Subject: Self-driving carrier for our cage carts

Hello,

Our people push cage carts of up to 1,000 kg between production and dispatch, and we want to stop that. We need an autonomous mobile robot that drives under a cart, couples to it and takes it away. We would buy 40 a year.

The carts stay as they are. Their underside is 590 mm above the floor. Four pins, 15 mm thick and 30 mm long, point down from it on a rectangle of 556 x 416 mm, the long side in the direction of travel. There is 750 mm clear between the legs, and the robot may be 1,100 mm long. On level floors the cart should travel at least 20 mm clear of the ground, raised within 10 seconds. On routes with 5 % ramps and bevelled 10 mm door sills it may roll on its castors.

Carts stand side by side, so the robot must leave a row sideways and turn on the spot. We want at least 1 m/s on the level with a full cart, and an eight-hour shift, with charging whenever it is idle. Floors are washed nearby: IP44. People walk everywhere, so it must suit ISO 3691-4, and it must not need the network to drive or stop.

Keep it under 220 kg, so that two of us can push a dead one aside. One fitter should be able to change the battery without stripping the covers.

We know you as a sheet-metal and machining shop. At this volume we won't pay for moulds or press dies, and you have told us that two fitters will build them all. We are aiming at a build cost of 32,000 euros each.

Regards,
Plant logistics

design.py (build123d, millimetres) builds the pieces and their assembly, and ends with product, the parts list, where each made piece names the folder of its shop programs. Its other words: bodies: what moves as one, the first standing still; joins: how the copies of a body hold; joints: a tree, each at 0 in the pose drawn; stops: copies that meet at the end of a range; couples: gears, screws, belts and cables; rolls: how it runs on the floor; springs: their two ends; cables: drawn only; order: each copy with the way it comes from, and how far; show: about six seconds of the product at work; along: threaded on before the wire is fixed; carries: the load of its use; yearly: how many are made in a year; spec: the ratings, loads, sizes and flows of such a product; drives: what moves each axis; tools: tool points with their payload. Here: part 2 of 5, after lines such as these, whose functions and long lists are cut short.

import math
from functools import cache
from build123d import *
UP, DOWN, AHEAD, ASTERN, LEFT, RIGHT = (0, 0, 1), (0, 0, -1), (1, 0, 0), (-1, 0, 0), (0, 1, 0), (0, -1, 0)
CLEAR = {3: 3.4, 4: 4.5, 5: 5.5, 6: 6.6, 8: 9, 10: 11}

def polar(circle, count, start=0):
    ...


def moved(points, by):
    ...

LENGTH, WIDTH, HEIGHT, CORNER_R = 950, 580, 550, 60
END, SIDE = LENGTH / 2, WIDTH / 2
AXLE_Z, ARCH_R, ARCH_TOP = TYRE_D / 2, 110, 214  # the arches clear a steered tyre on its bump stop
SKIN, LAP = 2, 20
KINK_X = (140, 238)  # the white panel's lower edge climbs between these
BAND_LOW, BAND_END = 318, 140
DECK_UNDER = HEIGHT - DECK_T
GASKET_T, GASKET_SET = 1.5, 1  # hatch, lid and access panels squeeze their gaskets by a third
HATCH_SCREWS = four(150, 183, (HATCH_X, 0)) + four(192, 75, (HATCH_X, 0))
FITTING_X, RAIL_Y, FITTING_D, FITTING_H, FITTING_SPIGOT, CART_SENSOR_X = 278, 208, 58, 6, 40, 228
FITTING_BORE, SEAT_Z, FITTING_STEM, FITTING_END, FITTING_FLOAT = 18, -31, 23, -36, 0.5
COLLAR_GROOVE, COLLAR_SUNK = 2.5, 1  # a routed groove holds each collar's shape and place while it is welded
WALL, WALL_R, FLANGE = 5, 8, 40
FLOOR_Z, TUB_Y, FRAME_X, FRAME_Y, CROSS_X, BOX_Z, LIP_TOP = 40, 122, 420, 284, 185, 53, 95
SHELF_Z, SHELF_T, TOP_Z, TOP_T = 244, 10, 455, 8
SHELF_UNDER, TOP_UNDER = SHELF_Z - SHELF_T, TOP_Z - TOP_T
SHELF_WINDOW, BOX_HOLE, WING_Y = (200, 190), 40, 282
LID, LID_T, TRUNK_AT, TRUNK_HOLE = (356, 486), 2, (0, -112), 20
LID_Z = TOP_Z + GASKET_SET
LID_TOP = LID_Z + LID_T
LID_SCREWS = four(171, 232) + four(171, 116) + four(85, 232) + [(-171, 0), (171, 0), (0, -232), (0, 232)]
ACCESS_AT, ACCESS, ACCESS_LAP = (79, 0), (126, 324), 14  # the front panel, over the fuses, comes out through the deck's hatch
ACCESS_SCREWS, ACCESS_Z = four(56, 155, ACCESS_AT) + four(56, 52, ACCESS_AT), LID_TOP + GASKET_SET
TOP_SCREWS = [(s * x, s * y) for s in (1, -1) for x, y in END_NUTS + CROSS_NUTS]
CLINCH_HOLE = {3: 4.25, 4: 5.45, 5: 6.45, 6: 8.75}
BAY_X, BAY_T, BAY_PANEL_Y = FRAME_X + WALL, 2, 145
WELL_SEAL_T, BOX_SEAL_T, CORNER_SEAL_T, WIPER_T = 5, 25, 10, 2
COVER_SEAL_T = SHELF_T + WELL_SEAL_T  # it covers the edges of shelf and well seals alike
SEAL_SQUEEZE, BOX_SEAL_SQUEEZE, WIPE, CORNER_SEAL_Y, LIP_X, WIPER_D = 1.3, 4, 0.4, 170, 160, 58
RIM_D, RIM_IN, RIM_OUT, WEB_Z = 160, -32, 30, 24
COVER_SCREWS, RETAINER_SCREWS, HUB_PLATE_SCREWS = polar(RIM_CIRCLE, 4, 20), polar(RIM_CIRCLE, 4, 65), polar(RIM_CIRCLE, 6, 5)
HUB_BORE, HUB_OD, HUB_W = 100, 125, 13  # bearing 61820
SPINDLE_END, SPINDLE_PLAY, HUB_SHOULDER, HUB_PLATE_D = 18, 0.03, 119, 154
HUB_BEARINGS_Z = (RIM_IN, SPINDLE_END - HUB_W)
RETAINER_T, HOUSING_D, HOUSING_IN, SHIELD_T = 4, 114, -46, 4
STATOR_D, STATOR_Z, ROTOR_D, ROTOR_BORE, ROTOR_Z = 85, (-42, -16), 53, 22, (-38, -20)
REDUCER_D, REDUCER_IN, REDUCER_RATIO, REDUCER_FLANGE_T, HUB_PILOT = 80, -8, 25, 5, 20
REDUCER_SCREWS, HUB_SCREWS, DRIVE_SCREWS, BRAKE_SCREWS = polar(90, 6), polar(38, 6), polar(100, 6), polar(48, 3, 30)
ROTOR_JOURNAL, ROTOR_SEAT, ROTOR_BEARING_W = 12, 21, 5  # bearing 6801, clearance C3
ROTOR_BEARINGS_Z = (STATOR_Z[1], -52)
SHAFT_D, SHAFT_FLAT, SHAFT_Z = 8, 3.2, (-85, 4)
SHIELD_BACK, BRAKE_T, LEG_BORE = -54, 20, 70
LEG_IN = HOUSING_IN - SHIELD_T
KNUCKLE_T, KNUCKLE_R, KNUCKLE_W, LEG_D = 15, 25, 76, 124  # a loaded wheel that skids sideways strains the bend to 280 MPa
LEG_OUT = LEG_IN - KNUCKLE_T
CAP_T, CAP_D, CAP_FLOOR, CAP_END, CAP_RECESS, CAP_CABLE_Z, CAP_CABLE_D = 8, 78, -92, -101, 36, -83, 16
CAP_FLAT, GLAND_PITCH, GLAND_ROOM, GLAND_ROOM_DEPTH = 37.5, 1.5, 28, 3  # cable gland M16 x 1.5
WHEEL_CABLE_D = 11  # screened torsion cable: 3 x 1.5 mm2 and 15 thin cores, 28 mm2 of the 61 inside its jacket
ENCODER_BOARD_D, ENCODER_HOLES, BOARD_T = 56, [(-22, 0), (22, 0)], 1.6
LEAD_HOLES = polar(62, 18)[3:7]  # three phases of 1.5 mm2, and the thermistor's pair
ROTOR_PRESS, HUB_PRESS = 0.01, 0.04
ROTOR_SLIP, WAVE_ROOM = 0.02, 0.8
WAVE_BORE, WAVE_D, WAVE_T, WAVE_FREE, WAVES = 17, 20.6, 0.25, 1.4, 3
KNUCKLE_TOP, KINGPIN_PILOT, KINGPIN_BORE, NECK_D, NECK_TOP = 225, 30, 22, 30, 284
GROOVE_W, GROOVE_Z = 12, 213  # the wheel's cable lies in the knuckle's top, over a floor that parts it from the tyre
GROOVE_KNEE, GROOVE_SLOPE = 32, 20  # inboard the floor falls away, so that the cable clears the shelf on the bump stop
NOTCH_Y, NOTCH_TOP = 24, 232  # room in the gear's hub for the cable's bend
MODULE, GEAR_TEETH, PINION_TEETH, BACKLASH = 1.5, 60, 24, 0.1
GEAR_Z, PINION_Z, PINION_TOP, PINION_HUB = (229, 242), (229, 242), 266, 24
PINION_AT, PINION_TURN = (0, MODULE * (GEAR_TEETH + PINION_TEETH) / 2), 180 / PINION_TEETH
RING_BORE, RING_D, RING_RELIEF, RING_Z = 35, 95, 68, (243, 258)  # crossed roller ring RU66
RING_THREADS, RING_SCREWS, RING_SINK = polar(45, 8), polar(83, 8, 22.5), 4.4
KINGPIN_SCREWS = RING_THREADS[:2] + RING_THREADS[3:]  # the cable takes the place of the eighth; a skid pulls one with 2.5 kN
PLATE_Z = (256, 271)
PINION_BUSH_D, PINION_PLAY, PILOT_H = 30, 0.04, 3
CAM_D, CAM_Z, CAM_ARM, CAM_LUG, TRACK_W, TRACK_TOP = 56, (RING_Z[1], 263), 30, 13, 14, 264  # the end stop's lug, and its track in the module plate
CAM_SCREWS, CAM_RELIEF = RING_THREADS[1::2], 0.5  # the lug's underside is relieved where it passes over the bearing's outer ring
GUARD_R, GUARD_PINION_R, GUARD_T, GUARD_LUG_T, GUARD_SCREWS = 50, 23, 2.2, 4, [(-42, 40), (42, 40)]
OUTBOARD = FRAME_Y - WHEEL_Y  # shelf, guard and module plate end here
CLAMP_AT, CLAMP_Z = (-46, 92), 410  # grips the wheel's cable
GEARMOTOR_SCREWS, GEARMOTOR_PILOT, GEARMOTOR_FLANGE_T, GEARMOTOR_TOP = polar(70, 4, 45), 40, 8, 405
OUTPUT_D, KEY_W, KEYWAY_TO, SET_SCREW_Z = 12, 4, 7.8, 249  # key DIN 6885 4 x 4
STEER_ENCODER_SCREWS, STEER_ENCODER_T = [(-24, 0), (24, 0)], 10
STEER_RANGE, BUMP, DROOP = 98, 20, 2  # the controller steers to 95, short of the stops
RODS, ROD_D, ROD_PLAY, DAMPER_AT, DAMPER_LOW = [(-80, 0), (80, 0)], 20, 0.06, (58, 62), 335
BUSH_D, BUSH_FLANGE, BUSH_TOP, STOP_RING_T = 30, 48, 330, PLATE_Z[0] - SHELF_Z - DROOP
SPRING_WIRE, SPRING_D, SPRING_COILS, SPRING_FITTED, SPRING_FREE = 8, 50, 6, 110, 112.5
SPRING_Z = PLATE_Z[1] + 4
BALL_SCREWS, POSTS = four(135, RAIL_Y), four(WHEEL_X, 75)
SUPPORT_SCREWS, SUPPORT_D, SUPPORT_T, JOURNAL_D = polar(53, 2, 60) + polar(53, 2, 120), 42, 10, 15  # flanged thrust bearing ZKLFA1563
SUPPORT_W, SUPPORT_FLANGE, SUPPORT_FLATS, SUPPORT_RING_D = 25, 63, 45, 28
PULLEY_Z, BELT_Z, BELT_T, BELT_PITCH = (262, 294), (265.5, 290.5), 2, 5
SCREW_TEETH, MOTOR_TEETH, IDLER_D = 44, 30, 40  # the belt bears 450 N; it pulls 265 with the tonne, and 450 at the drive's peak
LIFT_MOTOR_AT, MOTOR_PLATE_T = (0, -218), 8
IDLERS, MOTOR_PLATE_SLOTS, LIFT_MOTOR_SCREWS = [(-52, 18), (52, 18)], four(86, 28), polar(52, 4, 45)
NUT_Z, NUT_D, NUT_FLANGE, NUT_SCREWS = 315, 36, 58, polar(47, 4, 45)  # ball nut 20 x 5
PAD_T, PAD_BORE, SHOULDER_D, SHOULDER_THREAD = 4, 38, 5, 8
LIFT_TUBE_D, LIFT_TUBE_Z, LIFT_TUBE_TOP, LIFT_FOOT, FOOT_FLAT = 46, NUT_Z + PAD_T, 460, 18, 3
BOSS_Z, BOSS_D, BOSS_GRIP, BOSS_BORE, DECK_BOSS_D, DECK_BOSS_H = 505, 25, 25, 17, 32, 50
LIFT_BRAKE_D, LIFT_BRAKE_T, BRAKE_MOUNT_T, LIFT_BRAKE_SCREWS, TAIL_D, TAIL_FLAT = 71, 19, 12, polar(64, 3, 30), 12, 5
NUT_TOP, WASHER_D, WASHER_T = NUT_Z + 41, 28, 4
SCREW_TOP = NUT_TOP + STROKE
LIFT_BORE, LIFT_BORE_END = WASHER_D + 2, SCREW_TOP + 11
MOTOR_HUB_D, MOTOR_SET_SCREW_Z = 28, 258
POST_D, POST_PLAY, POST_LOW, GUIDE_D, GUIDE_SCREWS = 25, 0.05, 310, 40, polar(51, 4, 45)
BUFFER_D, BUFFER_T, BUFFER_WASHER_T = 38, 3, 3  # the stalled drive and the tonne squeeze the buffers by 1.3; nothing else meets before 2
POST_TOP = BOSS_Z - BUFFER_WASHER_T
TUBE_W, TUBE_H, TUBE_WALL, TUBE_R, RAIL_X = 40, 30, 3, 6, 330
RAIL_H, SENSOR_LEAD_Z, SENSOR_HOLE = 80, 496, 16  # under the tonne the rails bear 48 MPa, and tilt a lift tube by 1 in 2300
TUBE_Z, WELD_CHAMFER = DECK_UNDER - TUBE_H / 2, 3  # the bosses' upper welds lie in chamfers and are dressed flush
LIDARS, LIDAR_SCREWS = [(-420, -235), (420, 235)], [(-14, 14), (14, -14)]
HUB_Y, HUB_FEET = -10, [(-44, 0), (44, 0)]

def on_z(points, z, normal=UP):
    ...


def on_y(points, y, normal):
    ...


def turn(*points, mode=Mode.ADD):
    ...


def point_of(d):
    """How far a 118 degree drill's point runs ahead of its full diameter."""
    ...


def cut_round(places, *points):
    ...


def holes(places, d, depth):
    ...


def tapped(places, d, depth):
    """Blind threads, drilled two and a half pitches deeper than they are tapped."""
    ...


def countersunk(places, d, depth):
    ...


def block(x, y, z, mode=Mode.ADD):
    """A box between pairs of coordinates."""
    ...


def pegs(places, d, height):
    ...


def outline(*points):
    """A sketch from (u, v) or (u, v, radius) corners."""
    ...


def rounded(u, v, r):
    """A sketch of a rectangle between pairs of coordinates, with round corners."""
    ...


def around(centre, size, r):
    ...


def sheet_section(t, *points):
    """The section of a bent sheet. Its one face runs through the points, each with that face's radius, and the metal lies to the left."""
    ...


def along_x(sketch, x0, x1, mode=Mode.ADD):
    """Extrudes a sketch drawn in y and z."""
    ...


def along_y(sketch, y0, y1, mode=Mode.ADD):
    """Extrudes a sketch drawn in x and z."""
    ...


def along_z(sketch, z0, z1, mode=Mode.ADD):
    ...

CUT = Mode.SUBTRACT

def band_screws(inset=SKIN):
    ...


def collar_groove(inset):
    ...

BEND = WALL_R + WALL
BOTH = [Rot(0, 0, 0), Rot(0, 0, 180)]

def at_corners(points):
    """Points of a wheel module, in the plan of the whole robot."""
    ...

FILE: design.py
def make_edge_trim(centre, size):
    """Lines a cable way in the shelf; drawn free, a little larger than its hole."""
    grown = lambda by: around(centre, [s + 2 * by for s in size], 8 + by)
    with BuildPart() as trim:
        along_z(grown(0.4), SHELF_UNDER, SHELF_Z)
        along_z(grown(2), SHELF_Z, SHELF_Z + 1.5)
        along_z(grown(-1.5), SHELF_UNDER, SHELF_Z + 1.5, CUT)
    return trim.part


def top_opening():
    """Belt, ball screws, lift motor and electronics plate come out this way."""
    side = [(96, -222, 7), (96, -238, 7), (166, -238, 20), (166, -172, 10), (142, -172, 10)]
    side += [(x, -y, r) for x, y, r in side[::-1]]
    return outline(*side, *[(-x, -y, r) for x, y, r in side])


def make_top_plate():
    with BuildPart() as plate:
        along_z(around((0, 0), (LENGTH - 4 * SKIN, WIDTH - 4 * SKIN), CORNER_R - 2 * SKIN + 1), TOP_UNDER, TOP_Z)
        along_z(top_opening(), TOP_UNDER, TOP_Z, CUT)
        along_z(collar_groove(0), TOP_Z - COLLAR_SUNK, TOP_Z, CUT)
        holes(on_z(LID_SCREWS, TOP_Z), 4, TOP_T)
        holes(on_z(TOP_SCREWS + at_corners([DAMPER_AT]), TOP_Z), CLEAR[6], TOP_T)
        holes(on_z(at_corners(RODS), TOP_Z), CLEAR[8], TOP_T)
        holes(on_z(at_corners([CLAMP_AT]), TOP_Z), CLEAR[4], TOP_T)
        holes(on_z(POSTS, TOP_Z), GUIDE_D + 0.4, TOP_T)
        holes(on_z([p for c in POSTS for p in moved(GUIDE_SCREWS, c)], TOP_Z), 5, TOP_T)
        holes(on_z(LIDARS, TOP_Z), 16, TOP_T)
        holes(on_z([p for c in LIDARS for p in moved(LIDAR_SCREWS, c)], TOP_Z), CLEAR[3], TOP_T)
        tapped([side * p for side in BOTH for p in band_screws(2 * SKIN)], 4, 10)
    return plate.part


def lid_holes(top, t):
    """For the lid's own screws, and round the heads of the top plate's."""
    holes(on_z(LID_SCREWS, top), CLEAR[4], t)
    holes(on_z([p for p in TOP_SCREWS if abs(p[0]) < CROSS_X], top), 12, t)


def access_opening():
    return around(ACCESS_AT, [size - 2 * ACCESS_LAP for size in ACCESS], 10)


def make_service_lid():
    """It stays on; its two access panels open the way to fuses, boards, computer and belt tensioner."""
    with BuildPart() as lid:
        along_z(around((0, 0), LID, 12), LID_Z, LID_TOP)
        lid_holes(LID_TOP, LID_T)
        holes(on_z(BALL_SCREWS, LID_TOP), LIFT_TUBE_D + 2, LID_T)
        holes(on_z([TRUNK_AT], LID_TOP), TRUNK_HOLE, LID_T)
        for side in BOTH:
            along_z(side * access_opening(), LID_Z, LID_TOP, CUT)
            holes([side * p for p in on_z(ACCESS_SCREWS, LID_TOP)], CLINCH_HOLE[4], LID_T)
    return lid.part


def make_access_panel():
    with BuildPart() as panel:
        along_z(around(ACCESS_AT, ACCESS, 8), ACCESS_Z, ACCESS_Z + LID_T)
        holes(on_z(ACCESS_SCREWS, ACCESS_Z + LID_T), CLEAR[4], LID_T)
    return panel.part


# ================================================================ seals
def make_lid_gasket():
    top = TOP_Z + GASKET_T
    with BuildPart() as gasket:
        along_z(around((0, 0), LID, 12), TOP_Z, top)
        along_z(top_opening(), TOP_Z, top, CUT)
        lid_holes(top, GASKET_T)
    return gasket.part


def make_access_gasket():
    top = LID_TOP + GASKET_T
    with BuildPart() as gasket:
        along_z(around(ACCESS_AT, ACCESS, 8), LID_TOP, top)
        along_z(access_opening(), LID_TOP, top, CUT)
        holes(on_z(ACCESS_SCREWS, top), CLEAR[4], GASKET_T)
    return gasket.part


def make_well_seal():
    """Lies on the shelf round a wheel's well; the gear guard slides in it."""
    top, x = SHELF_Z + WELL_SEAL_T, RODS[1][0] + 22
    with BuildPart() as seal:
        along_z(outline((-x, -OUTBOARD), (x, -OUTBOARD), (x, 98, 70), (-x, 98, 70)), SHELF_Z, top)
        along_z(guard_outline(-SEAL_SQUEEZE), SHELF_Z, top, CUT)
        holes(on_z([PINION_AT], top), 2 * (GUARD_PINION_R - SEAL_SQUEEZE), WELL_SEAL_T)
        holes(on_z(RODS, top), BUSH_D + 2, WELL_SEAL_T)
    return seal.part


def make_cover_seal():
    """Stuck inside the right cover, it presses on shelf, well seals, gear guards and end walls. Upside down it serves the left."""
    panel, skirt, edge, wall = SKIN, 2 * SKIN, SEAL_SQUEEZE - FRAME_Y, BAY_X - SEAL_SQUEEZE
    y, step = -CORNER_SEAL_Y + CORNER_SEAL_T, KINK_X[1] - 33
    with BuildPart() as seal:
        along_z(outline((panel - END, y), (panel - END, panel - SIDE, CORNER_R - panel), (step, panel - SIDE), (step, skirt - SIDE), (END - skirt, skirt - SIDE, CORNER_R - skirt), (END - skirt, y),
                        (wall, y), (wall, edge, 6), (-wall, edge, 6), (-wall, y)), SHELF_UNDER, SHELF_UNDER + COVER_SEAL_T)
    return seal.part


def make_box_seal():
    """Shuts the gap between a side box's wall and the cover; it steps where the panel takes over from the skirt. The two squeeze it by a quarter."""
    wall, skirt, panel, step = 2 * SKIN + BEND - SIDE + BOX_SEAL_SQUEEZE, SKIN - SIDE + 0.2, 1 - SIDE, 170
    with BuildPart() as seal:
        along_x(outline((wall, BOX_Z), (skirt, BOX_Z), (skirt, step), (panel, step), (panel, SHELF_UNDER), (wall, SHELF_UNDER)), -BOX_SEAL_T / 2, BOX_SEAL_T / 2)
    return seal.part


def make_corner_seal():
    """Stands on the front end wall, and shuts the bay off from the room behind the cover."""
    low, panel, band = SHELF_UNDER + COVER_SEAL_T, END - 1, END - SKIN - 1
    with BuildPart() as seal:
        along_y(outline((BAY_X, low), (panel, low), (panel, BAND_LOW), (band, BAND_LOW), (band, TOP_UNDER),
                        (BAY_X - 8, TOP_UNDER), (BAY_X, TOP_UNDER - BEND)), -CORNER_SEAL_T / 2, CORNER_SEAL_T / 2)
    return seal.part


def make_tube_wiper():
    return tube(LIFT_TUBE_D - 2 * WIPE, WIPER_D, LID_TOP, LID_TOP + WIPER_T)


def make_blanking_plug():
    with BuildPart() as plug:
        turn((0, 2), (BOX_HOLE + 5, 2, 1), (BOX_HOLE + 5, 0), (BOX_HOLE + 0.6, 0), (BOX_HOLE + 0.6, -WALL - 2, 1), (BOX_HOLE - 4, -WALL - 2), (BOX_HOLE - 4, 0), (0, 0))
    return plug.part


# ================================================================ wheel drive
def make_rim():
    """Each bearing is pressed in from its own side by its outer ring, up to the shoulder; the rim then slides onto the spindle."""
    seat, flange, bore = RIM_D - 0.1, RIM_IN + 2, HUB_OD - HUB_PRESS  # the tyre is bonded on
    low, top = HUB_BEARINGS_Z[0] + HUB_W, HUB_BEARINGS_Z[1]
    with BuildPart() as rim:
        turn((bore, RIM_IN, 0.6), (RIM_D + 4, RIM_IN, 0.5), (RIM_D + 4, flange), (seat, flange), (seat, RIM_OUT, 1), (HUB_PLATE_D, RIM_OUT, 0.4), (HUB_PLATE_D, WEB_Z),
             (HUB_OD + 1, WEB_Z), (HUB_OD + 1, SPINDLE_END + 2), (bore, SPINDLE_END + 1), (bore, top), (HUB_SHOULDER, top), (HUB_SHOULDER, low), (bore, low))
        tapped(on_z(HUB_PLATE_SCREWS, WEB_Z), 4, 12)
        tapped(on_z(RETAINER_SCREWS, RIM_IN, DOWN), 4, 10)
    return rim.part


def make_hub_plate():
    """Centres on the reducer's pilot, and hands its torque to the rim."""
    t = RIM_OUT - WEB_Z
    with BuildPart() as plate:
        turn((HUB_PILOT, WEB_Z), (HUB_PLATE_D - 0.6, WEB_Z), (HUB_PLATE_D - 0.6, RIM_OUT), (HUB_PILOT, RIM_OUT))
        countersunk(on_z(HUB_SCREWS, RIM_OUT), 5, t)
        countersunk(on_z(HUB_PLATE_SCREWS, RIM_OUT), 4, t)
        holes(on_z(COVER_SCREWS, RIM_OUT), 3, t)
    return plate.part


def make_bearing_retainer():
    with BuildPart() as retainer:
        turn((HUB_OD - 7, RIM_IN), (RIM_D - 4, RIM_IN), (RIM_D - 4, RIM_IN - RETAINER_T), (HUB_OD - 7, RIM_IN - RETAINER_T))
        holes(on_z(RETAINER_SCREWS, RIM_IN), CLEAR[4], RETAINER_T)
    return retainer.part


def make_bearing_spacer():
    low, top = HUB_BEARINGS_Z[0] + HUB_W, HUB_BEARINGS_Z[1]
    with BuildPart() as spacer:
        turn((HUB_BORE + 0.2, low, 0.4), (HUB_BORE + 6, low), (HUB_BORE + 6, top), (HUB_BORE + 0.2, top, 0.4))
    return spacer.part


def make_motor_housing():
    """The wheel's spindle outside, the motor's and the reducer's housing inside."""
    floor, seat_end, spindle = STATOR_Z[1], ROTOR_BEARINGS_Z[0] + ROTOR_BEARING_W, HUB_BORE - SPINDLE_PLAY
    with BuildPart() as housing:
        turn((STATOR_D, HOUSING_IN, 0.5), (HOUSING_D, HOUSING_IN, 0.5), (HOUSING_D, RIM_IN - 2, 0.5), (HUB_BORE + 6, RIM_IN - 2), (HUB_BORE + 6, RIM_IN), (spindle, RIM_IN), (spindle, SPINDLE_END, 0.6),
             (REDUCER_D, SPINDLE_END, 0.5), (REDUCER_D, REDUCER_IN), (18.5, REDUCER_IN), (18.5, seat_end), (ROTOR_SEAT - ROTOR_PRESS, seat_end), (ROTOR_SEAT - ROTOR_PRESS, floor, 0.4), (STATOR_D, floor))
        tapped(on_z(DRIVE_SCREWS, HOUSING_IN, DOWN), 5, 9.5)
        tapped(on_z(REDUCER_SCREWS, SPINDLE_END), 4, 9)
    return housing.part


def make_end_shield():
    seat, face = ROTOR_BEARINGS_Z[1] - WAVE_ROOM, ROTOR_BEARINGS_Z[1] + ROTOR_BEARING_W
    with BuildPart() as shield:
        turn((18.5, SHIELD_BACK), (LEG_BORE - 0.06, SHIELD_BACK, 0.5), (LEG_BORE - 0.06, LEG_IN), (HOUSING_D, LEG_IN, 0.5), (HOUSING_D, HOUSING_IN, 0.5), (STATOR_D - 0.04, HOUSING_IN), (STATOR_D - 0.04, HOUSING_IN + 3, 0.5),
             (STATOR_D - 9, HOUSING_IN + 3), (STATOR_D - 9, face), (ROTOR_SEAT + ROTOR_SLIP, face, 0.4), (ROTOR_SEAT + ROTOR_SLIP, seat), (18.5, seat))
        holes(on_z(DRIVE_SCREWS, HOUSING_IN), CLEAR[5], SHIELD_T)
        holes(on_z(BRAKE_SCREWS, face), 3, face - SHIELD_BACK)
        holes(on_z(LEAD_HOLES, face), 5, face - SHIELD_BACK)
    return shield.part


def make_wave_washer():
    """Drawn free, about its middle plane."""
    swing, steps = (WAVE_FREE - WAVE_T) / 2, 8
    rim = lambda d: Edge.make_spline([Vector(x, y, swing * math.cos(2 * math.pi * k / steps) - WAVE_T / 2) for k, (x, y) in enumerate(polar(d, steps * WAVES))], periodic=True)
    with BuildPart() as washer:
        add(Solid.extrude(Face.make_surface_from_curves(rim(WAVE_BORE), rim(WAVE_D)), (0, 0, WAVE_T)))
    return washer.part


def make_end_cap():
    flange, bore = LEG_OUT - CAP_T, LEG_BORE - 4
    with BuildPart() as cap:
        turn((0, CAP_END), (CAP_D, CAP_END, 2), (CAP_D, flange), (HOUSING_D, flange, 0.5), (HOUSING_D, LEG_OUT), (LEG_BORE - 0.1, LEG_OUT), (LEG_BORE - 0.1, LEG_OUT + 3, 0.5), (bore, LEG_OUT + 3),
             (bore, CAP_FLOOR), (CAP_RECESS, CAP_FLOOR), (CAP_RECESS, CAP_FLOOR - 3), (0, CAP_FLOOR - 3))
        holes(on_z(DRIVE_SCREWS, LEG_OUT), CLEAR[5], CAP_T)
        holes(on_z(ENCODER_HOLES, CAP_FLOOR), 3, CAP_FLOOR - CAP_END)
        block((-CAP_D, CAP_D), (CAP_FLAT, CAP_D), (CAP_END, flange), CUT)  # seat of the gland
        along_z(rounded((-GLAND_ROOM / 2, GLAND_ROOM / 2), (CAP_FLAT, HOUSING_D), 8), flange, flange + GLAND_ROOM_DEPTH, CUT)  # room for its hexagon to turn
        holes(on_y([(0, CAP_CABLE_Z)], CAP_FLAT, LEFT), CAP_CABLE_D, 8)
    return cap.part


def shaft_flats():
    """From and to, for the brake's hub and for the sun gear."""
    return [(SHAFT_Z[0], SHIELD_BACK - 1), (REDUCER_IN + 1, SHAFT_Z[1])]


def make_rotor_shaft():
    front, rear, d, journal = ROTOR_BEARINGS_Z[0], ROTOR_BEARINGS_Z[1] + ROTOR_BEARING_W, SHAFT_D - 0.03, ROTOR_JOURNAL + ROTOR_PRESS
    with BuildPart() as shaft:
        turn((0, SHAFT_Z[0]), (d, SHAFT_Z[0], 0.4), (d, ROTOR_BEARINGS_Z[1] - 1), (journal, ROTOR_BEARINGS_Z[1] - 1, 0.4), (journal, rear), (14.5, rear), (14.5, ROTOR_Z[0]), (ROTOR_BORE - 0.04, ROTOR_Z[0], 0.5),
             (ROTOR_BORE - 0.04, ROTOR_Z[1]), (26, ROTOR_Z[1]), (26, ROTOR_Z[1] + 2), (14.5, ROTOR_Z[1] + 2), (14.5, front), (journal, front), (journal, front + ROTOR_BEARING_W + 1, 0.4),
             (d, front + ROTOR_BEARING_W + 1), (d, SHAFT_Z[1], 0.4), (0, SHAFT_Z[1]))
        for z in shaft_flats():
            block((-SHAFT_D, SHAFT_D), (SHAFT_FLAT, SHAFT_D), z, CUT)
    return shaft.part


def tube(inner, outer, low, top, lead_in=0):
    with BuildPart() as ring:
        edge = (lead_in,) if lead_in else ()
        turn((inner, low, *edge), (outer, low), (outer, top), (inner, top, *edge))
    return ring.part


def d_bore(low, top, d=SHAFT_D, flat=SHAFT_FLAT):
    y = flat + 0.03
    x = math.sqrt(d ** 2 / 4 - y * y)
    along_z(Face(Wire([Edge.make_line((x, y), (-x, y)), Edge.make_three_point_arc((-x, y), (0, -d / 2), (x, y))])), low, top, CUT)


def bearing_ring(bore, outside, width, outer):
    step, edge = (outside - bore) / 3, 0.3
    with BuildPart() as ring:
        if outer:
            turn((bore + step + 0.2, 0), (outside, 0, edge), (outside, width, edge), (bore + step + 0.2, width))
        else:
            turn((bore, 0, edge), (bore + step, 0), (bore + step, width), (bore, width, edge))
    return ring.part


def make_stator():
    low, top = STATOR_Z
    with BuildPart() as stator:
        turn((ROTOR_D + 1, low + 6), (ROTOR_D + 5, low + 6), (ROTOR_D + 5, low, 1.5), (STATOR_D - 5, low, 1.5), (STATOR_D - 5, low + 6), (STATOR_D - 0.05, low + 6), (STATOR_D - 0.05, top, 0.4), (ROTOR_D + 1, top))
    return stator.part


def make_rotor():
    return tube(ROTOR_BORE, ROTOR_D, *ROTOR_Z, 0.4)


def make_reducer_case():
    top = SPINDLE_END + REDUCER_FLANGE_T
    with BuildPart() as case:
        turn((16.4, REDUCER_IN + 0.5), (REDUCER_D - 0.04, REDUCER_IN + 0.5, 0.5), (REDUCER_D - 0.04, SPINDLE_END), (HUB_BORE + 6, SPINDLE_END), (HUB_BORE + 6, top), (52.2, top), (52.2, 9.8), (16.4, 9.8))
        countersunk(on_z(REDUCER_SCREWS, top), 4, REDUCER_FLANGE_T)
    return case.part


def make_reducer_output():
    with BuildPart() as output:
        turn((0, 10), (52, 10), (52, WEB_Z), (HUB_PILOT - 0.04, WEB_Z), (HUB_PILOT - 0.04, WEB_Z + 3, 0.5), (0, WEB_Z + 3))
        holes(on_z(HUB_SCREWS, WEB_Z), 5, 11)
    return output.part


def make_sun_gear():
    with BuildPart() as sun:
        turn((0, REDUCER_IN + 1.5), (16, REDUCER_IN + 1.5), (16, 9.5), (0, 9.5))
        d_bore(REDUCER_IN, SHAFT_Z[1] + 1)
    return sun.part


def make_brake():
    low = SHIELD_BACK - BRAKE_T
    with BuildPart() as brake:
        turn((16, low), (56, low, 0.5), (56, SHIELD_BACK), (40.4, SHIELD_BACK), (40.4, SHIELD_BACK - 1.3), (40.4, SHIELD_BACK - 5.7), (16, SHIELD_BACK - 5.7))
        holes(on_z(BRAKE_SCREWS, SHIELD_BACK), CLEAR[3], BRAKE_T)
    return brake.part


def make_brake_disc():
    with BuildPart() as disc:
        turn((0, SHIELD_BACK - 1.5), (40, SHIELD_BACK - 1.5), (40, SHIELD_BACK - 5.5), (15.6, SHIELD_BACK - 5.5), (15.6, SHIELD_BACK - 11), (0, SHIELD_BACK - 11))
        d_bore(SHIELD_BACK - BRAKE_T, SHIELD_BACK)
    return disc.part


def make_v_ring():
    """Drawn free: it is stretched onto the housing, and its lip presses on the retainer."""
    face, bore = RIM_IN - RETAINER_T, HOUSING_D - 2.5
    with BuildPart() as seal:
        turn((bore, face - 9.5), (HOUSING_D + 9, face - 9.5), (HOUSING_D + 12, face - 4), (HOUSING_D + 5, face - 4), (HOUSING_D + 14, face), (HOUSING_D + 13, face + 1.2), (HOUSING_D, face - 3), (bore, face - 3))
    return seal.part


def make_grommet(lead, hole):
    """Slit along one side, so that it goes round a cable that has its plugs on; the slit is left off."""
    with BuildPart() as grommet:
        turn((lead + 0.1, -5), (hole + 0.4, -5, 0.5), (hole + 0.4, 0), (hole + 5, 0), (hole + 5, 2), (lead + 3, 6), (lead + 0.1, 6))
    return grommet.part


def make_wheel_gland():
    """Seals and grips the wheel's cable, and takes its screen to the cap."""
    bore = WHEEL_CABLE_D + 0.1
    with BuildPart() as gland:
        turn((0, -5), (CAP_CABLE_D, -5, 0.5), (CAP_CABLE_D, 10), (19, 10), (19, 25, 3), (0, 25))
        for z in ((0, 4), (10, 18)):
            along_z(outline(*polar(23, 6)), *z)
        holes(on_z([(0, 0)], 25), bore, 30)
    return gland.part


def make_lead_sleeve():
    return tube(3.1, 5.2, SHIELD_BACK, ROTOR_BEARINGS_Z[1] + ROTOR_BEARING_W)


def make_encoder_board():
    with BuildPart() as board:
        turn((0, 0), (ENCODER_BOARD_D, 0), (ENCODER_BOARD_D, BOARD_T), (0, BOARD_T))
        holes(on_z(ENCODER_HOLES, BOARD_T), 3.2, BOARD_T)
    return board.part


# ================================================================ steering and suspension
def make_knuckle():
    y, half, r = -LEG_OUT, KNUCKLE_W / 2, LEG_D / 2
    neck = KNUCKLE_TOP - KNUCKLE_T - KNUCKLE_R
    with BuildPart() as knuckle:
        along_x(sheet_section(KNUCKLE_T, (y, neck - 1), (y, KNUCKLE_TOP, KNUCKLE_R + KNUCKLE_T), (-half, KNUCKLE_TOP)), -half, half)
        lean = math.atan2(neck - 1 - AXLE_Z, half) - math.acos(r / math.hypot(neck - 1 - AXLE_Z, half))
        touch = (r * math.cos(lean), AXLE_Z + r * math.sin(lean))
        along_y(outline((-half, neck - 1), (-touch[0], touch[1]), touch, (half, neck - 1)), -LEG_IN, y)
        pegs(on_y([(0, AXLE_Z)], -LEG_IN, LEFT), LEG_D, KNUCKLE_T)
        fillet([e for e in knuckle.edges().filter_by(Axis.Z) if e.center().Y < 1 - half], 15)
        holes(on_y([(0, AXLE_Z)], y, LEFT), LEG_BORE, KNUCKLE_T)
        holes(on_y(moved(DRIVE_SCREWS, (0, AXLE_Z)), y, LEFT), CLEAR[5], KNUCKLE_T)
        holes(on_z([(0, 0)], KNUCKLE_TOP), KINGPIN_PILOT, PILOT_H)
        holes(on_z(KINGPIN_SCREWS, KNUCKLE_TOP), CLEAR[4], KNUCKLE_T)
        along_z(rounded((-GROOVE_W / 2, GROOVE_W / 2), (-GROOVE_W / 2, 2 * y), GROOVE_W / 2), GROOVE_Z, KNUCKLE_TOP, CUT)
        fall = y * math.tan(math.radians(GROOVE_SLOPE))
        along_x(outline((GROOVE_KNEE, GROOVE_Z), (GROOVE_KNEE + y, GROOVE_Z - fall), (GROOVE_KNEE + y, GROOVE_Z)), -GROOVE_W / 2, GROOVE_W / 2, CUT)
    return knuckle.part


def gear_outline(teeth, start=0):
    """Involute teeth of 20 degrees; the first points along start."""
    r, angle = MODULE * teeth / 2, math.radians(20)
    base, root, tip = r * math.cos(angle), r - 1.25 * MODULE, r + MODULE
    involute = lambda a: math.tan(a) - a
    half = lambda at_r: (math.pi * MODULE / 2 - BACKLASH) / (2 * r) + involute(angle) - involute(math.acos(min(base / at_r, 1)))
    foot, edges = max(base, root), []
    for k in range(teeth):
        a, pitch = math.radians(start) + 2 * math.pi * k / teeth, 2 * math.pi / teeth
        spot = lambda at_r, turned: Vector(at_r * math.cos(a + turned), at_r * math.sin(a + turned))
        for side in (-1, 1):
            edges.append(Edge.make_three_point_arc(*[spot(v, side * half(v)) for v in (foot, (foot + tip) / 2, tip)]))
            edges += [Edge.make_line(spot(root, side * half(foot)), spot(foot, side * half(foot)))] if foot > root else []
        edges += [Edge.make_line(spot(tip, -half(tip)), spot(tip, half(tip))), Edge.make_line(spot(root, half(foot)), spot(root, pitch - half(foot)))]
    return Face(Wire(edges))

def gear_blank():
    """The steering gear's section before its teeth are cut."""
    tip, pilot = MODULE * (GEAR_TEETH + 2), KINGPIN_PILOT - 0.04
    return [(KINGPIN_BORE, KNUCKLE_TOP - 2, 1), (pilot, KNUCKLE_TOP - 2, 0.5), (pilot, KNUCKLE_TOP), (54, KNUCKLE_TOP), (54, GEAR_Z[0]), (tip, GEAR_Z[0]), (tip, GEAR_Z[1]), (56, GEAR_Z[1]), (56, RING_Z[0]),
            (RING_BORE - 0.03, RING_Z[0]), (RING_BORE - 0.03, RING_Z[1] - 1, 0.6), (NECK_D, RING_Z[1] - 1), (NECK_D, NECK_TOP, 0.5), (KINGPIN_BORE, NECK_TOP, 1)]


def make_steering_gear():
    with BuildPart() as gear:
        along_z(gear_outline(GEAR_TEETH), *GEAR_Z)
        turn(*[(min(p[0], 80), *p[1:]) for p in gear_blank()])
        holes(on_z([(0, 0)], NECK_TOP - 2), KINGPIN_BORE, NECK_TOP - KNUCKLE_TOP - 2)
        holes(on_z(KINGPIN_SCREWS, RING_Z[0]), CLEAR[4], RING_Z[0] - KNUCKLE_TOP)
        along_z(rounded((-GROOVE_W / 2, GROOVE_W / 2), (-GROOVE_W / 2, NOTCH_Y), 5), KNUCKLE_TOP - PILOT_H, NOTCH_TOP, CUT)
    return gear.part


def make_stop_cam():
    """Screwed on top of the bearing's inner ring; its lug meets the ends of the module plate's track."""
    low, top = CAM_Z
    with BuildPart() as cam:
        turn((NECK_D + 0.2, low), (CAM_D, low), (CAM_D, top), (NECK_D + 0.2, top))
        pegs(on_z([(0, CAM_ARM)], low), CAM_LUG, top - low)
        block((-CAM_LUG, CAM_LUG), (CAM_D / 2 + CAM_RELIEF, CAM_ARM + CAM_LUG), (low, low + CAM_RELIEF), CUT)
        countersunk(on_z(CAM_SCREWS, top), 4, top - low)
    return cam.part


def track_points():
    """The middle line of the lug's track: one end, the middle, the other end."""
    half = STEER_RANGE - math.degrees((TRACK_W - CAM_LUG) / 2 / CAM_ARM)
    return [polar(2 * CAM_ARM, 1, 90 + side * half)[0] for side in (-1, 0, 1)]


def stop_track():
    with BuildSketch() as track:
        SlotArc(Edge.make_three_point_arc(*track_points()), TRACK_W)
    return track.sketch


def pinion_blank():
    tip, hub = MODULE * (PINION_TEETH + 2), PINION_HUB - PINION_PLAY
    return [(OUTPUT_D, PINION_Z[0], 0.5), (tip, PINION_Z[0]), (tip, PINION_Z[1]), (hub, PINION_Z[1]), (hub, PINION_TOP, 0.5), (OUTPUT_D, PINION_TOP, 0.5)]


def make_steering_pinion():
    with BuildPart() as pinion:
        along_z(gear_outline(PINION_TEETH), *PINION_Z)
        turn(*[(min(p[0], PINION_HUB - PINION_PLAY), *p[1:]) for p in pinion_blank()])
        cut_round([Location()], (0, PINION_Z[0]), (OUTPUT_D + 1, PINION_Z[0]), (OUTPUT_D, PINION_Z[0] + 0.5), (OUTPUT_D, PINION_TOP - 1), (0, PINION_TOP - 1))
        block((0, KEYWAY_TO), (-KEY_W / 2, KEY_W / 2), (PINION_Z[0], PINION_TOP), CUT)
        holes(on_y([(0, SET_SCREW_Z)], PINION_HUB / 2, LEFT), 4, PINION_HUB / 2)
    return pinion.part


def make_pinion_bush():
    """The pinion's hub runs in it right down to the teeth, so the gearbox's shaft carries torque only. The hole takes the set screw's key, and grease."""
    low, step, top = RING_Z[0], RING_Z[1] + 0.2, PLATE_Z[1] - PILOT_H - 0.2
    with BuildPart() as bush:
        turn((PINION_HUB, low, 0.5), (PINION_BUSH_D, low, 0.5), (PINION_BUSH_D, step), (GEARMOTOR_PILOT + 0.04, step, 0.6), (GEARMOTOR_PILOT + 0.04, top), (PINION_HUB, top, 0.5))
        holes(on_y([(0, SET_SCREW_Z)], PINION_BUSH_D / 2, LEFT), CLEAR[4], PINION_BUSH_D / 2)
    return bush.part


def guard_outline(grown=0):
    r = GUARD_R + grown
    return outline((-r, -OUTBOARD), (r, -OUTBOARD), (r, r, r), (-r, r, r))


def make_gear_guard():
    """A closed cup round gear and pinion. Its walls slide in the well seal and, outboard, on the cover seal."""
    low, top = KNUCKLE_TOP + 1, PLATE_Z[0]
    with BuildPart() as guard:
        along_z(guard_outline(), low, top)
        pegs(on_z([PINION_AT], low), 2 * GUARD_PINION_R, top - low)
        pegs(on_z(GUARD_SCREWS, top - GUARD_LUG_T), 22, GUARD_LUG_T)
        for centre, r in (((0, 0), GUARD_R), (PINION_AT, GUARD_PINION_R)):
            holes(on_z([centre], top), 2 * (r - GUARD_T), top - low - GUARD_T)
        holes(on_z([(0, 0)], top), 55, top - low)
        countersunk(on_z(GUARD_SCREWS, top - GUARD_LUG_T, DOWN), 4, GUARD_LUG_T)
    return guard.part


def make_cable_clamp():
    """Its two halves are drawn as one."""
    with BuildPart() as clamp:
        along_z(around((0, 0), (WHEEL_CABLE_D + 7, 10), 2), CLAMP_Z - 10, TOP_UNDER)
        holes(on_y([(0, CLAMP_Z)], 5, LEFT), WHEEL_CABLE_D + 0.1, 10)
        holes(on_z([(0, 0)], TOP_UNDER), 4, 12)
    return clamp.part


def module_outline():
    (x, y), rod = DAMPER_AT, RODS[1][0] + BUSH_FLANGE / 2 + 1
    right = [(28, -OUTBOARD, 30), (rod, -22, 18), (rod, 25, 18), (x + 16, y + 16, 14), (36, PINION_AT[1] + 33, 12)]
    return outline(*right, *[(-p[0], *p[1:]) for p in right[::-1]])


def make_module_plate():
    low, top = PLATE_Z
    with BuildPart() as plate:
        along_z(module_outline(), low, top)
        cut_round([Location()], (0, low), (RING_D, low), (RING_D, RING_Z[1]), (RING_RELIEF, RING_Z[1]), (RING_RELIEF, RING_Z[1] + 1), (CAM_D + 1, RING_Z[1] + 1),
                  (CAM_D + 1, TRACK_TOP), (NECK_D + 4, TRACK_TOP), (NECK_D + 4, top), (0, top))
        along_z(stop_track(), low, TRACK_TOP, CUT)
        holes(on_z(RODS, top), BUSH_D, top - low)
        holes(on_z([PINION_AT], top), GEARMOTOR_PILOT, top - low)
        holes(on_z(RING_SCREWS + GUARD_SCREWS, top), 4, top - low)
        holes(on_z(moved(GEARMOTOR_SCREWS, PINION_AT), top), 5, top - low)
        holes(on_z(moved(GEARMOTOR_SCREWS[2:], PINION_AT), low, DOWN), 10, RING_Z[1] - low)  # these two threads begin in the recess's wall
        holes(on_z(STEER_ENCODER_SCREWS, top), 3, top - low)
        holes(on_z([DAMPER_AT], top), 6, top - low)
    return plate.part


def make_slewing_ring(outer):
    low, top = RING_Z
    with BuildPart() as ring:
        inner, outside = (66.1, RING_D - 0.02) if outer else (RING_BORE, 66)
        turn((inner, low, 0.5), (outside, low, 0.5), (outside, top, 0.5), (inner, top, 0.5))
        holes(on_z(RING_SCREWS if outer else RING_THREADS, top), CLEAR[4] if outer else 4, top - low)
        if outer:
            holes(on_z(RING_SCREWS, low, DOWN), 8, RING_SINK)
    return ring.part


def make_steering_gearmotor():
    face, top = PLATE_Z[1], GEARMOTOR_TOP
    with BuildPart() as motor:
        along_z(around((0, 0), (60, 60), 5), face, face + GEARMOTOR_FLANGE_T)
        turn((0, face - PILOT_H), (GEARMOTOR_PILOT - 0.04, face - PILOT_H, 0.5), (GEARMOTOR_PILOT - 0.04, face), (52, face), (52, face + 62), (56, face + 62), (56, top - 18), (50, top - 18), (50, top, 3), (0, top))
        block((-10, 10), (20, 32), (top - 34, top - 20))  # plug
        holes(on_z([(0, 0)], face - PILOT_H, DOWN), OUTPUT_D + 0.06, 20)
        holes(on_z(GEARMOTOR_SCREWS, face + GEARMOTOR_FLANGE_T), CLEAR[5], GEARMOTOR_FLANGE_T)
    return motor.part


def keyed_shaft(d, low, top, key, width):
    with BuildPart() as shaft:
        turn((0, low), (d - 0.02, low, 0.4), (d - 0.02, top, 0.4), (0, top))
        along_x(around((0, sum(key) / 2), (width - 0.03, key[1] - key[0]), width / 2 - 0.1), 0, d / 2 + 1.5)
    return shaft.part


def make_steering_shaft():
    return keyed_shaft(OUTPUT_D, PINION_Z[0] + 2, PLATE_Z[1] + 16.9, (PINION_Z[0] + 4, PINION_TOP - 1), KEY_W)


def make_steering_encoder():
    face = PLATE_Z[1]
    with BuildPart() as encoder:
        turn((40.4, face), (57, face), (57, face + STEER_ENCODER_T), (40.4, face + STEER_ENCODER_T))
        holes(on_z(STEER_ENCODER_SCREWS, face + STEER_ENCODER_T), CLEAR[3], STEER_ENCODER_T)
    return encoder.part


def make_encoder_ring():
    return tube(NECK_D + 0.05, 40, PLATE_Z[1] + 1, PLATE_Z[1] + STEER_ENCODER_T)


def make_guide_rod():
    """Also a tie: it leads the springs' force from the top plate down to the shelf. It lines up in its bush before its two screws are tightened."""
    d = ROD_D - ROD_PLAY
    with BuildPart() as rod:
        turn((0, SHELF_Z), (d, SHELF_Z, 0.5), (d, TOP_UNDER, 0.5), (0, TOP_UNDER))
        tapped(on_z([(0, 0)], TOP_UNDER) + on_z([(0, 0)], SHELF_Z, DOWN), 8, 20)
    return rod.part


def make_guide_bush():
    low, top = PLATE_Z
    with BuildPart() as bush:
        turn((ROD_D, low, 0.5), (BUSH_D + 0.04, low, 0.8), (BUSH_D + 0.04, top), (BUSH_FLANGE, top), (BUSH_FLANGE, SPRING_Z), (BUSH_D, SPRING_Z), (BUSH_D, BUSH_TOP, 1), (ROD_D, BUSH_TOP, 0.5))
    return bush.part


def make_spring():
    return tube(SPRING_D - 2 * SPRING_WIRE, SPRING_D, 0, SPRING_FITTED)


def make_spring_seat():
    """Its nose guides the spring and backs the bump ring."""
    nose, face = BUSH_TOP + BUMP + STOP_RING_T, SPRING_Z + SPRING_FITTED
    with BuildPart() as seat:
        turn((ROD_D + 0.5, nose, 0.5), (BUSH_D, nose, 1), (BUSH_D, face), (BUSH_FLANGE, face), (BUSH_FLANGE, face + 8), (BUSH_D + 6, face + 14), (BUSH_D + 6, TOP_UNDER, 0.5), (ROD_D + 0.5, TOP_UNDER, 0.5))
    return seat.part


def make_stop_ring():
    return tube(ROD_D - 0.6, BUSH_D + 2, 0, STOP_RING_T)


def make_damper():
    with BuildPart() as damper:
        turn((8.05, DAMPER_LOW), (22, DAMPER_LOW, 1), (22, TOP_UNDER, 1), (0, TOP_UNDER), (0, TOP_UNDER - 22), (8.05, TOP_UNDER - 22))
        holes(on_z([(0, 0)], TOP_UNDER), 6, 14)
    return damper.part


def make_damper_rod():
    face = PLATE_Z[1]
    with BuildPart() as rod:
        turn((0, face - 12), (6, face - 12, 0.6), (6, face), (8, face), (8, DAMPER_LOW + 55), (0, DAMPER_LOW + 55))
        along_z(outline(*polar(15, 6)), face, face + 6)
    return rod.part


# ================================================================ lift
pulley_radius = lambda teeth: teeth * BELT_PITCH / (2 * math.pi) - 0.57  # HTD 5M, over the teeth
IDLER_PLACES = moved(IDLERS, LIFT_MOTOR_AT)
SUPPORT_TOP = SHELF_Z + SUPPORT_T
SUPPORT_LOW, BRAKE_FACE = SUPPORT_TOP - SUPPORT_W, SHELF_UNDER - BRAKE_MOUNT_T
LOCK_NUT_Z = BRAKE_FACE - LIFT_BRAKE_T - 1


def make_screw_support():
    bore = SUPPORT_RING_D + 0.1
    with BuildPart() as support:
        turn((bore, SUPPORT_LOW), (SUPPORT_D, SUPPORT_LOW, 0.8), (SUPPORT_D, SHELF_Z), (SUPPORT_FLANGE, SHELF_Z), (SUPPORT_FLANGE, SUPPORT_TOP), (bore, SUPPORT_TOP))
        for side in (-1, 1):
            block((side * SUPPORT_FLATS / 2, side * SUPPORT_FLANGE), (-SUPPORT_FLANGE, SUPPORT_FLANGE), (SHELF_Z, SUPPORT_TOP), CUT)
        holes(on_z(SUPPORT_SCREWS, SUPPORT_TOP), CLEAR[6], SUPPORT_T)
    return support.part


def make_support_rings():
    return tube(JOURNAL_D, SUPPORT_RING_D, SUPPORT_LOW, SUPPORT_TOP)


def make_pulley_spacer():
    """Hands the screw's load to the support's inner rings, and holds the pulley clear of the flange's screws."""
    return tube(JOURNAL_D, SUPPORT_RING_D - 4, SUPPORT_TOP, PULLEY_Z[0], 0.5)


def make_brake_mount():
    """Under the shelf, it is the nut plate of the screw support and carries the brake."""
    with BuildPart() as mount:
        turn((SUPPORT_D + 0.5, BRAKE_FACE), (LIFT_BRAKE_D + 5, BRAKE_FACE), (LIFT_BRAKE_D + 5, SHELF_UNDER), (SUPPORT_D + 0.5, SHELF_UNDER))
        holes(on_z(SUPPORT_SCREWS, SHELF_UNDER), 6, BRAKE_MOUNT_T)
        holes(on_z(LIFT_BRAKE_SCREWS, SHELF_UNDER), 3, BRAKE_MOUNT_T)
    return mount.part


def make_lift_brake():
    low = BRAKE_FACE - LIFT_BRAKE_T
    with BuildPart() as brake:
        turn((22.4, low), (LIFT_BRAKE_D, low, 0.5), (LIFT_BRAKE_D, BRAKE_FACE), (56.4, BRAKE_FACE), (56.4, BRAKE_FACE - 5.7), (22.4, BRAKE_FACE - 5.7))
        holes(on_z(LIFT_BRAKE_SCREWS, BRAKE_FACE), CLEAR[3], LIFT_BRAKE_T)
    return brake.part


def make_lift_brake_hub():
    """With its disc. The lock nut clamps it against the support's inner rings."""
    with BuildPart() as hub:
        turn((0, LOCK_NUT_Z), (22, LOCK_NUT_Z), (22, BRAKE_FACE - 5.5), (56, BRAKE_FACE - 5.5), (56, BRAKE_FACE - 1.5), (22, BRAKE_FACE - 1.5), (22, SUPPORT_LOW), (0, SUPPORT_LOW))
        d_bore(LOCK_NUT_Z, SUPPORT_LOW, TAIL_D, TAIL_FLAT)
    return hub.part


def make_lock_nut():
    with BuildPart() as nut:
        along_z(around((0, 0), (19, 19), 3), LOCK_NUT_Z - 8, LOCK_NUT_Z)
        holes(on_z([(0, 0)], LOCK_NUT_Z), TAIL_D, 8)
    return nut.part


def make_ball_screw():
    step = SUPPORT_LOW + 1
    with BuildPart() as screw:
        turn((0, LOCK_NUT_Z - 10), (TAIL_D - 0.02, LOCK_NUT_Z - 10, 0.6), (TAIL_D - 0.02, step), (0, step))
        block((-TAIL_D, TAIL_D), (TAIL_FLAT, TAIL_D), (LOCK_NUT_Z - 10, step), CUT)
        add(keyed_shaft(JOURNAL_D, step, PULLEY_Z[1] + 1, (PULLEY_Z[0] + 2, PULLEY_Z[1] - 2), 5))
        turn((0, PULLEY_Z[1]), (20, PULLEY_Z[1]), (20, SCREW_TOP, 1), (0, SCREW_TOP))
        holes(on_z([(0, 0)], SCREW_TOP), 8, 20)
    return screw.part


def make_stop_washer():
    """On the ball screw's end: the nut meets it at the top of the stroke, so that a stalled drive strains only the screw."""
    return tube(CLEAR[8], WASHER_D, 0, WASHER_T)


def make_ball_nut():
    with BuildPart() as nut:
        turn((20.06, NUT_Z - 10), (NUT_FLANGE, NUT_Z - 10), (NUT_FLANGE, NUT_Z), (NUT_D - 0.04, NUT_Z), (NUT_D - 0.04, NUT_TOP, 1), (20.06, NUT_TOP))
        holes(on_z(NUT_SCREWS, NUT_Z), CLEAR[6], 10)
    return nut.part


def make_nut_pad():
    with BuildPart() as pad:
        turn((PAD_BORE, NUT_Z), (NUT_FLANGE, NUT_Z), (NUT_FLANGE, LIFT_TUBE_Z), (PAD_BORE, LIFT_TUBE_Z))
        holes(on_z(NUT_SCREWS, LIFT_TUBE_Z), SHOULDER_D + 0.5, PAD_T)
    return pad.part


def make_shoulder_screw():
    """Its shoulder seats on the lift tube, so that its head holds the ball nut without clamping it."""
    shoulder, tip = -10 - PAD_T, -10 - PAD_T - SHOULDER_THREAD
    with BuildPart() as screw:
        turn((0, tip), (4, tip, 0.4), (4, shoulder), (SHOULDER_D, shoulder), (SHOULDER_D, 0), (9, 0), (9, 4, 0.4), (0, 4))
        along_z(outline(*polar(2.9, 6)), 2, 4, CUT)
    return screw.part


def pulley(teeth, bore, flanges):
    r, (low, top) = pulley_radius(teeth), PULLEY_Z
    with BuildPart() as wheel:
        turn((bore, low), (2 * r, low), (2 * r, top), (bore, top))
        holes(on_z(polar(2 * r - 1.2, teeth), top), 3, top - low)
        for z in [(low, BELT_Z[0] - 0.5), (BELT_Z[1] + 0.5, top)][:flanges]:
            turn((bore, z[0]), (2 * r + 6, z[0]), (2 * r + 6, z[1]), (bore, z[1]))
        block((0, bore / 2 + 2), (-2.5, 2.5), PULLEY_Z, CUT)
    return wheel.part


def make_screw_pulley():
    return pulley(SCREW_TEETH, JOURNAL_D, 2)


def make_motor_pulley():
    """One flange, below: the belt drops on from above, and the idlers' flanges then keep it down."""
    low = MOTOR_SET_SCREW_Z - 4
    with BuildPart() as wheel:
        add(pulley(MOTOR_TEETH, 14, 1))
        turn((14, low), (MOTOR_HUB_D, low), (MOTOR_HUB_D, PULLEY_Z[0]), (14, PULLEY_Z[0]))
        block((0, 9), (-2.5, 2.5), (low, PULLEY_Z[0]), CUT)
        holes(on_y([(0, MOTOR_SET_SCREW_Z)], -MOTOR_HUB_D / 2, RIGHT), 4, MOTOR_HUB_D / 2)
    return wheel.part


def make_belt():
    """HTD 1720-5M-25, with the idlers outside the loop; its teeth are left off."""
    a, b, c, d = BALL_SCREWS
    big, small, idler = pulley_radius(SCREW_TEETH), pulley_radius(MOTOR_TEETH), -IDLER_D / 2 - BELT_T
    wheels = [(a, big), (IDLER_PLACES[0], idler), (LIFT_MOTOR_AT, small), (IDLER_PLACES[1], idler), (b, big), (d, big), (c, big)]

    def loop(grow):
        spots, edges = [], []
        for (p, r), (q, s) in zip(wheels, wheels[1:] + wheels[:1]):
            span = Vector(*q) - Vector(*p)
            out = span.normalized().rotate(Axis.Z, -math.degrees(math.acos((r - s) / span.length)))
            spots.append((Vector(*p) + out * (r + grow), Vector(*q) + out * (s + grow)))
        for (start, end), (following, _) in zip(spots, spots[1:] + spots[:1]):
            edges += [Edge.make_line(start, end), Edge.make_tangent_arc(end, end - start, following)]
        return Wire(edges)

    with BuildPart() as belt:
        along_z(Face(loop(BELT_T), [loop(0)]), *BELT_Z)
    return belt.part


def make_idler_stud():
    face = SHELF_Z + MOTOR_PLATE_T
    with BuildPart() as stud:
        turn((0, SHELF_Z + 0.5), (8, SHELF_Z + 0.5, 0.7), (8, face), (16, face), (16, PULLEY_Z[0] - 0.1), (10, PULLEY_Z[0] - 0.1), (10, PULLEY_Z[1] + 0.1), (16, PULLEY_Z[1] + 0.1), (16, PULLEY_Z[1] + 4), (0, PULLEY_Z[1] + 4))
        along_z(outline(*polar(7, 6)), PULLEY_Z[1], PULLEY_Z[1] + 4, CUT)
    return stud.part


def make_idler():
    (low, top), flange = PULLEY_Z, BELT_Z[1] + 0.5
    with BuildPart() as idler:
        turn((10.05, low), (IDLER_D, low), (IDLER_D, flange), (IDLER_D + 8, flange), (IDLER_D + 8, top), (10.05, top))
    return idler.part


def make_motor_plate():
    top = SHELF_Z + MOTOR_PLATE_T
    with BuildPart() as plate:
        along_z(around((0, 0), (196, 88), 8), SHELF_Z, top)
        holes(on_z([(0, 0)], top), GEARMOTOR_PILOT + 0.4, MOTOR_PLATE_T)
        countersunk(on_z(LIFT_MOTOR_SCREWS, top), 5, MOTOR_PLATE_T)
        holes(on_z(IDLERS, top), 8, MOTOR_PLATE_T)
        for slot in MOTOR_PLATE_SLOTS:  # the plate slides inward to tension the belt
            along_z(around(slot, (CLEAR[6], 14.6), CLEAR[6] / 2), SHELF_Z, top, CUT)
    return plate.part


def make_lift_motor():
    face = SHELF_Z
    with BuildPart() as motor:
        turn((0, face - 47), (60, face - 47), (60, face), (GEARMOTOR_PILOT, face), (GEARMOTOR_PILOT, face + PILOT_H, 0.5), (0, face + PILOT_H))
        along_z(around((0, 0), (60, 60), 4), face - 72, face - 47)  # the gearbox's input clamp and adapter
        along_z(around((0, 0), (60, 60), 7), face - 160, face - 72)
        along_z(around((0, 0), (54, 54), 10), face - 180, face - 160)  # encoder
        holes(on_z([(0, 0)], face + 3), 14.06, 25)
        holes(on_z(LIFT_MOTOR_SCREWS, face), 5, 12)
    return motor.part


def make_lift_motor_shaft():
    return keyed_shaft(14, SHELF_Z - 21.9, SHELF_Z + 35, (SHELF_Z + 8, SHELF_Z + 33), 5)


def make_lift_tube():
    low, foot = LIFT_TUBE_Z, LIFT_TUBE_Z + LIFT_FOOT
    with BuildPart() as lift:
        turn((PAD_BORE, low, 0.6), (NUT_FLANGE, low, 0.5), (NUT_FLANGE, foot, 0.5), (LIFT_TUBE_D, foot), (LIFT_TUBE_D, LIFT_TUBE_TOP, 1), (10, LIFT_TUBE_TOP),
             (10, LIFT_BORE_END), (LIFT_BORE, LIFT_BORE_END), (LIFT_BORE, NUT_TOP + 3), (PAD_BORE, NUT_TOP + 3))
        tapped(on_z(NUT_SCREWS, low, DOWN), 4, SHOULDER_THREAD + 2)
        block((NUT_FLANGE / 2 - FOOT_FLAT, NUT_FLANGE), (-NUT_FLANGE, NUT_FLANGE), (low, foot), CUT)  # keeps the foot out of the upper limit switch's range
    return lift.part


def make_guide_post():
    with BuildPart() as post:
        turn((0, POST_LOW), (POST_D - POST_PLAY, POST_LOW, 1.5), (POST_D - POST_PLAY, POST_TOP, 0.5), (0, POST_TOP))
        tapped(on_z([(0, 0)], POST_TOP), 10, 20)
    return post.part


def make_linear_bushing():
    top = POST_TOP - BUFFER_T
    with BuildPart() as bushing:
        turn((POST_D, top - 112), (GUIDE_D, top - 112, 1), (GUIDE_D, TOP_UNDER - 8), (62, TOP_UNDER - 8), (62, TOP_UNDER), (GUIDE_D, TOP_UNDER), (GUIDE_D, top, 1), (POST_D, top))
        holes(on_z(GUIDE_SCREWS, TOP_UNDER), CLEAR[5], 8)
    return bushing.part


def make_lift_buffer():
    return tube(POST_D - 0.7, BUFFER_D, 0, BUFFER_T)


def make_buffer_washer():
    """Clamped between post and boss, it is the shoulder behind the buffer."""
    return tube(CLEAR[10], BUFFER_D, 0, BUFFER_WASHER_T)


def box_tube(length, seats=(), height=TUBE_H):
    """Box section along x, with a hole right through for each boss."""
    with BuildPart() as bar:
        along_x(around((0, 0), (TUBE_W, height), TUBE_R), -length / 2, length / 2)
        along_x(around((0, 0), (TUBE_W - 2 * TUBE_WALL, height - 2 * TUBE_WALL), TUBE_R - TUBE_WALL), -length / 2, length / 2, CUT)
        for x in seats:
            holes(on_z([(x, 0)], height / 2), BOSS_D, height)
    return bar.part


CROSS_TUBE = 2 * RAIL_Y - TUBE_W


def make_rail():
    """Drawn for the right side. The cart sensors hang in it, and their leads leave through its inner web."""
    with BuildPart() as rail:
        add(box_tube(2 * RAIL_X, [x for x, _ in BALL_SCREWS[:2]], RAIL_H))
        for x, d in ((FITTING_X, DECK_BOSS_D), (CART_SENSOR_X, SENSOR_HOLE)):
            holes(on_z([(-x, 0), (x, 0)], RAIL_H / 2), d, TUBE_R)
        holes(on_y([(s * CART_SENSOR_X, SENSOR_LEAD_Z - DECK_UNDER + RAIL_H / 2) for s in (-1, 1)], TUBE_W / 2, LEFT), SENSOR_HOLE, TUBE_WALL)
    return rail.part


def make_cross_tube():
    return box_tube(CROSS_TUBE, [y for _, y in POSTS[::2]])


def make_middle_tube():
    with BuildPart() as bar:
        add(box_tube(CROSS_TUBE))
        holes(on_z(moved(HUB_FEET, (HUB_Y, 0)), -TUBE_H / 2, DOWN), 4, TUBE_WALL)
        holes(on_z([(y, -x) for x, y in HATCH_SCREWS if x < TUBE_W / 2], TUBE_H / 2), 6, TUBE_WALL)  # room for two hatch screws' tips
    return bar.part


def seat_boss(low):
    """The lower ends of all eight are faced in the welded frame. Each post and tube lines itself up in the screw's clearance before that is tightened."""
    seat = low + BOSS_GRIP
    with BuildPart() as boss:
        turn((CLEAR[10], low), (BOSS_D - 0.1, low), (BOSS_D - 0.1, DECK_UNDER, WELD_CHAMFER), (BOSS_BORE, DECK_UNDER), (BOSS_BORE, seat), (CLEAR[10], seat))
    return boss.part


def make_post_boss():
    return seat_boss(BOSS_Z)


def make_lift_boss():
    return seat_boss(LIFT_TUBE_TOP)


def deck_boss_blank():
    low, d = DECK_UNDER - DECK_BOSS_H, DECK_BOSS_D - 0.1
    return [(0, low), (d, low, 0.5), (d, DECK_UNDER, WELD_CHAMFER), (0, DECK_UNDER)]


def make_deck_boss():
    """Welded in solid. One jig then drills and taps all four in the finished frame, to 0.1 of their places."""
    floor = HEIGHT + FITTING_END - 1 - DECK_UNDER
    with BuildPart() as boss:
        turn(*deck_boss_blank())
        cut_round(on_z([(0, 0)], DECK_UNDER), (0, 0), (FITTING_STEM, 0), (FITTING_STEM, floor), (0, floor - point_of(FITTING_STEM)))
        holes(on_z([(0, 0)], DECK_UNDER), 8, DECK_BOSS_H)
    return boss.part
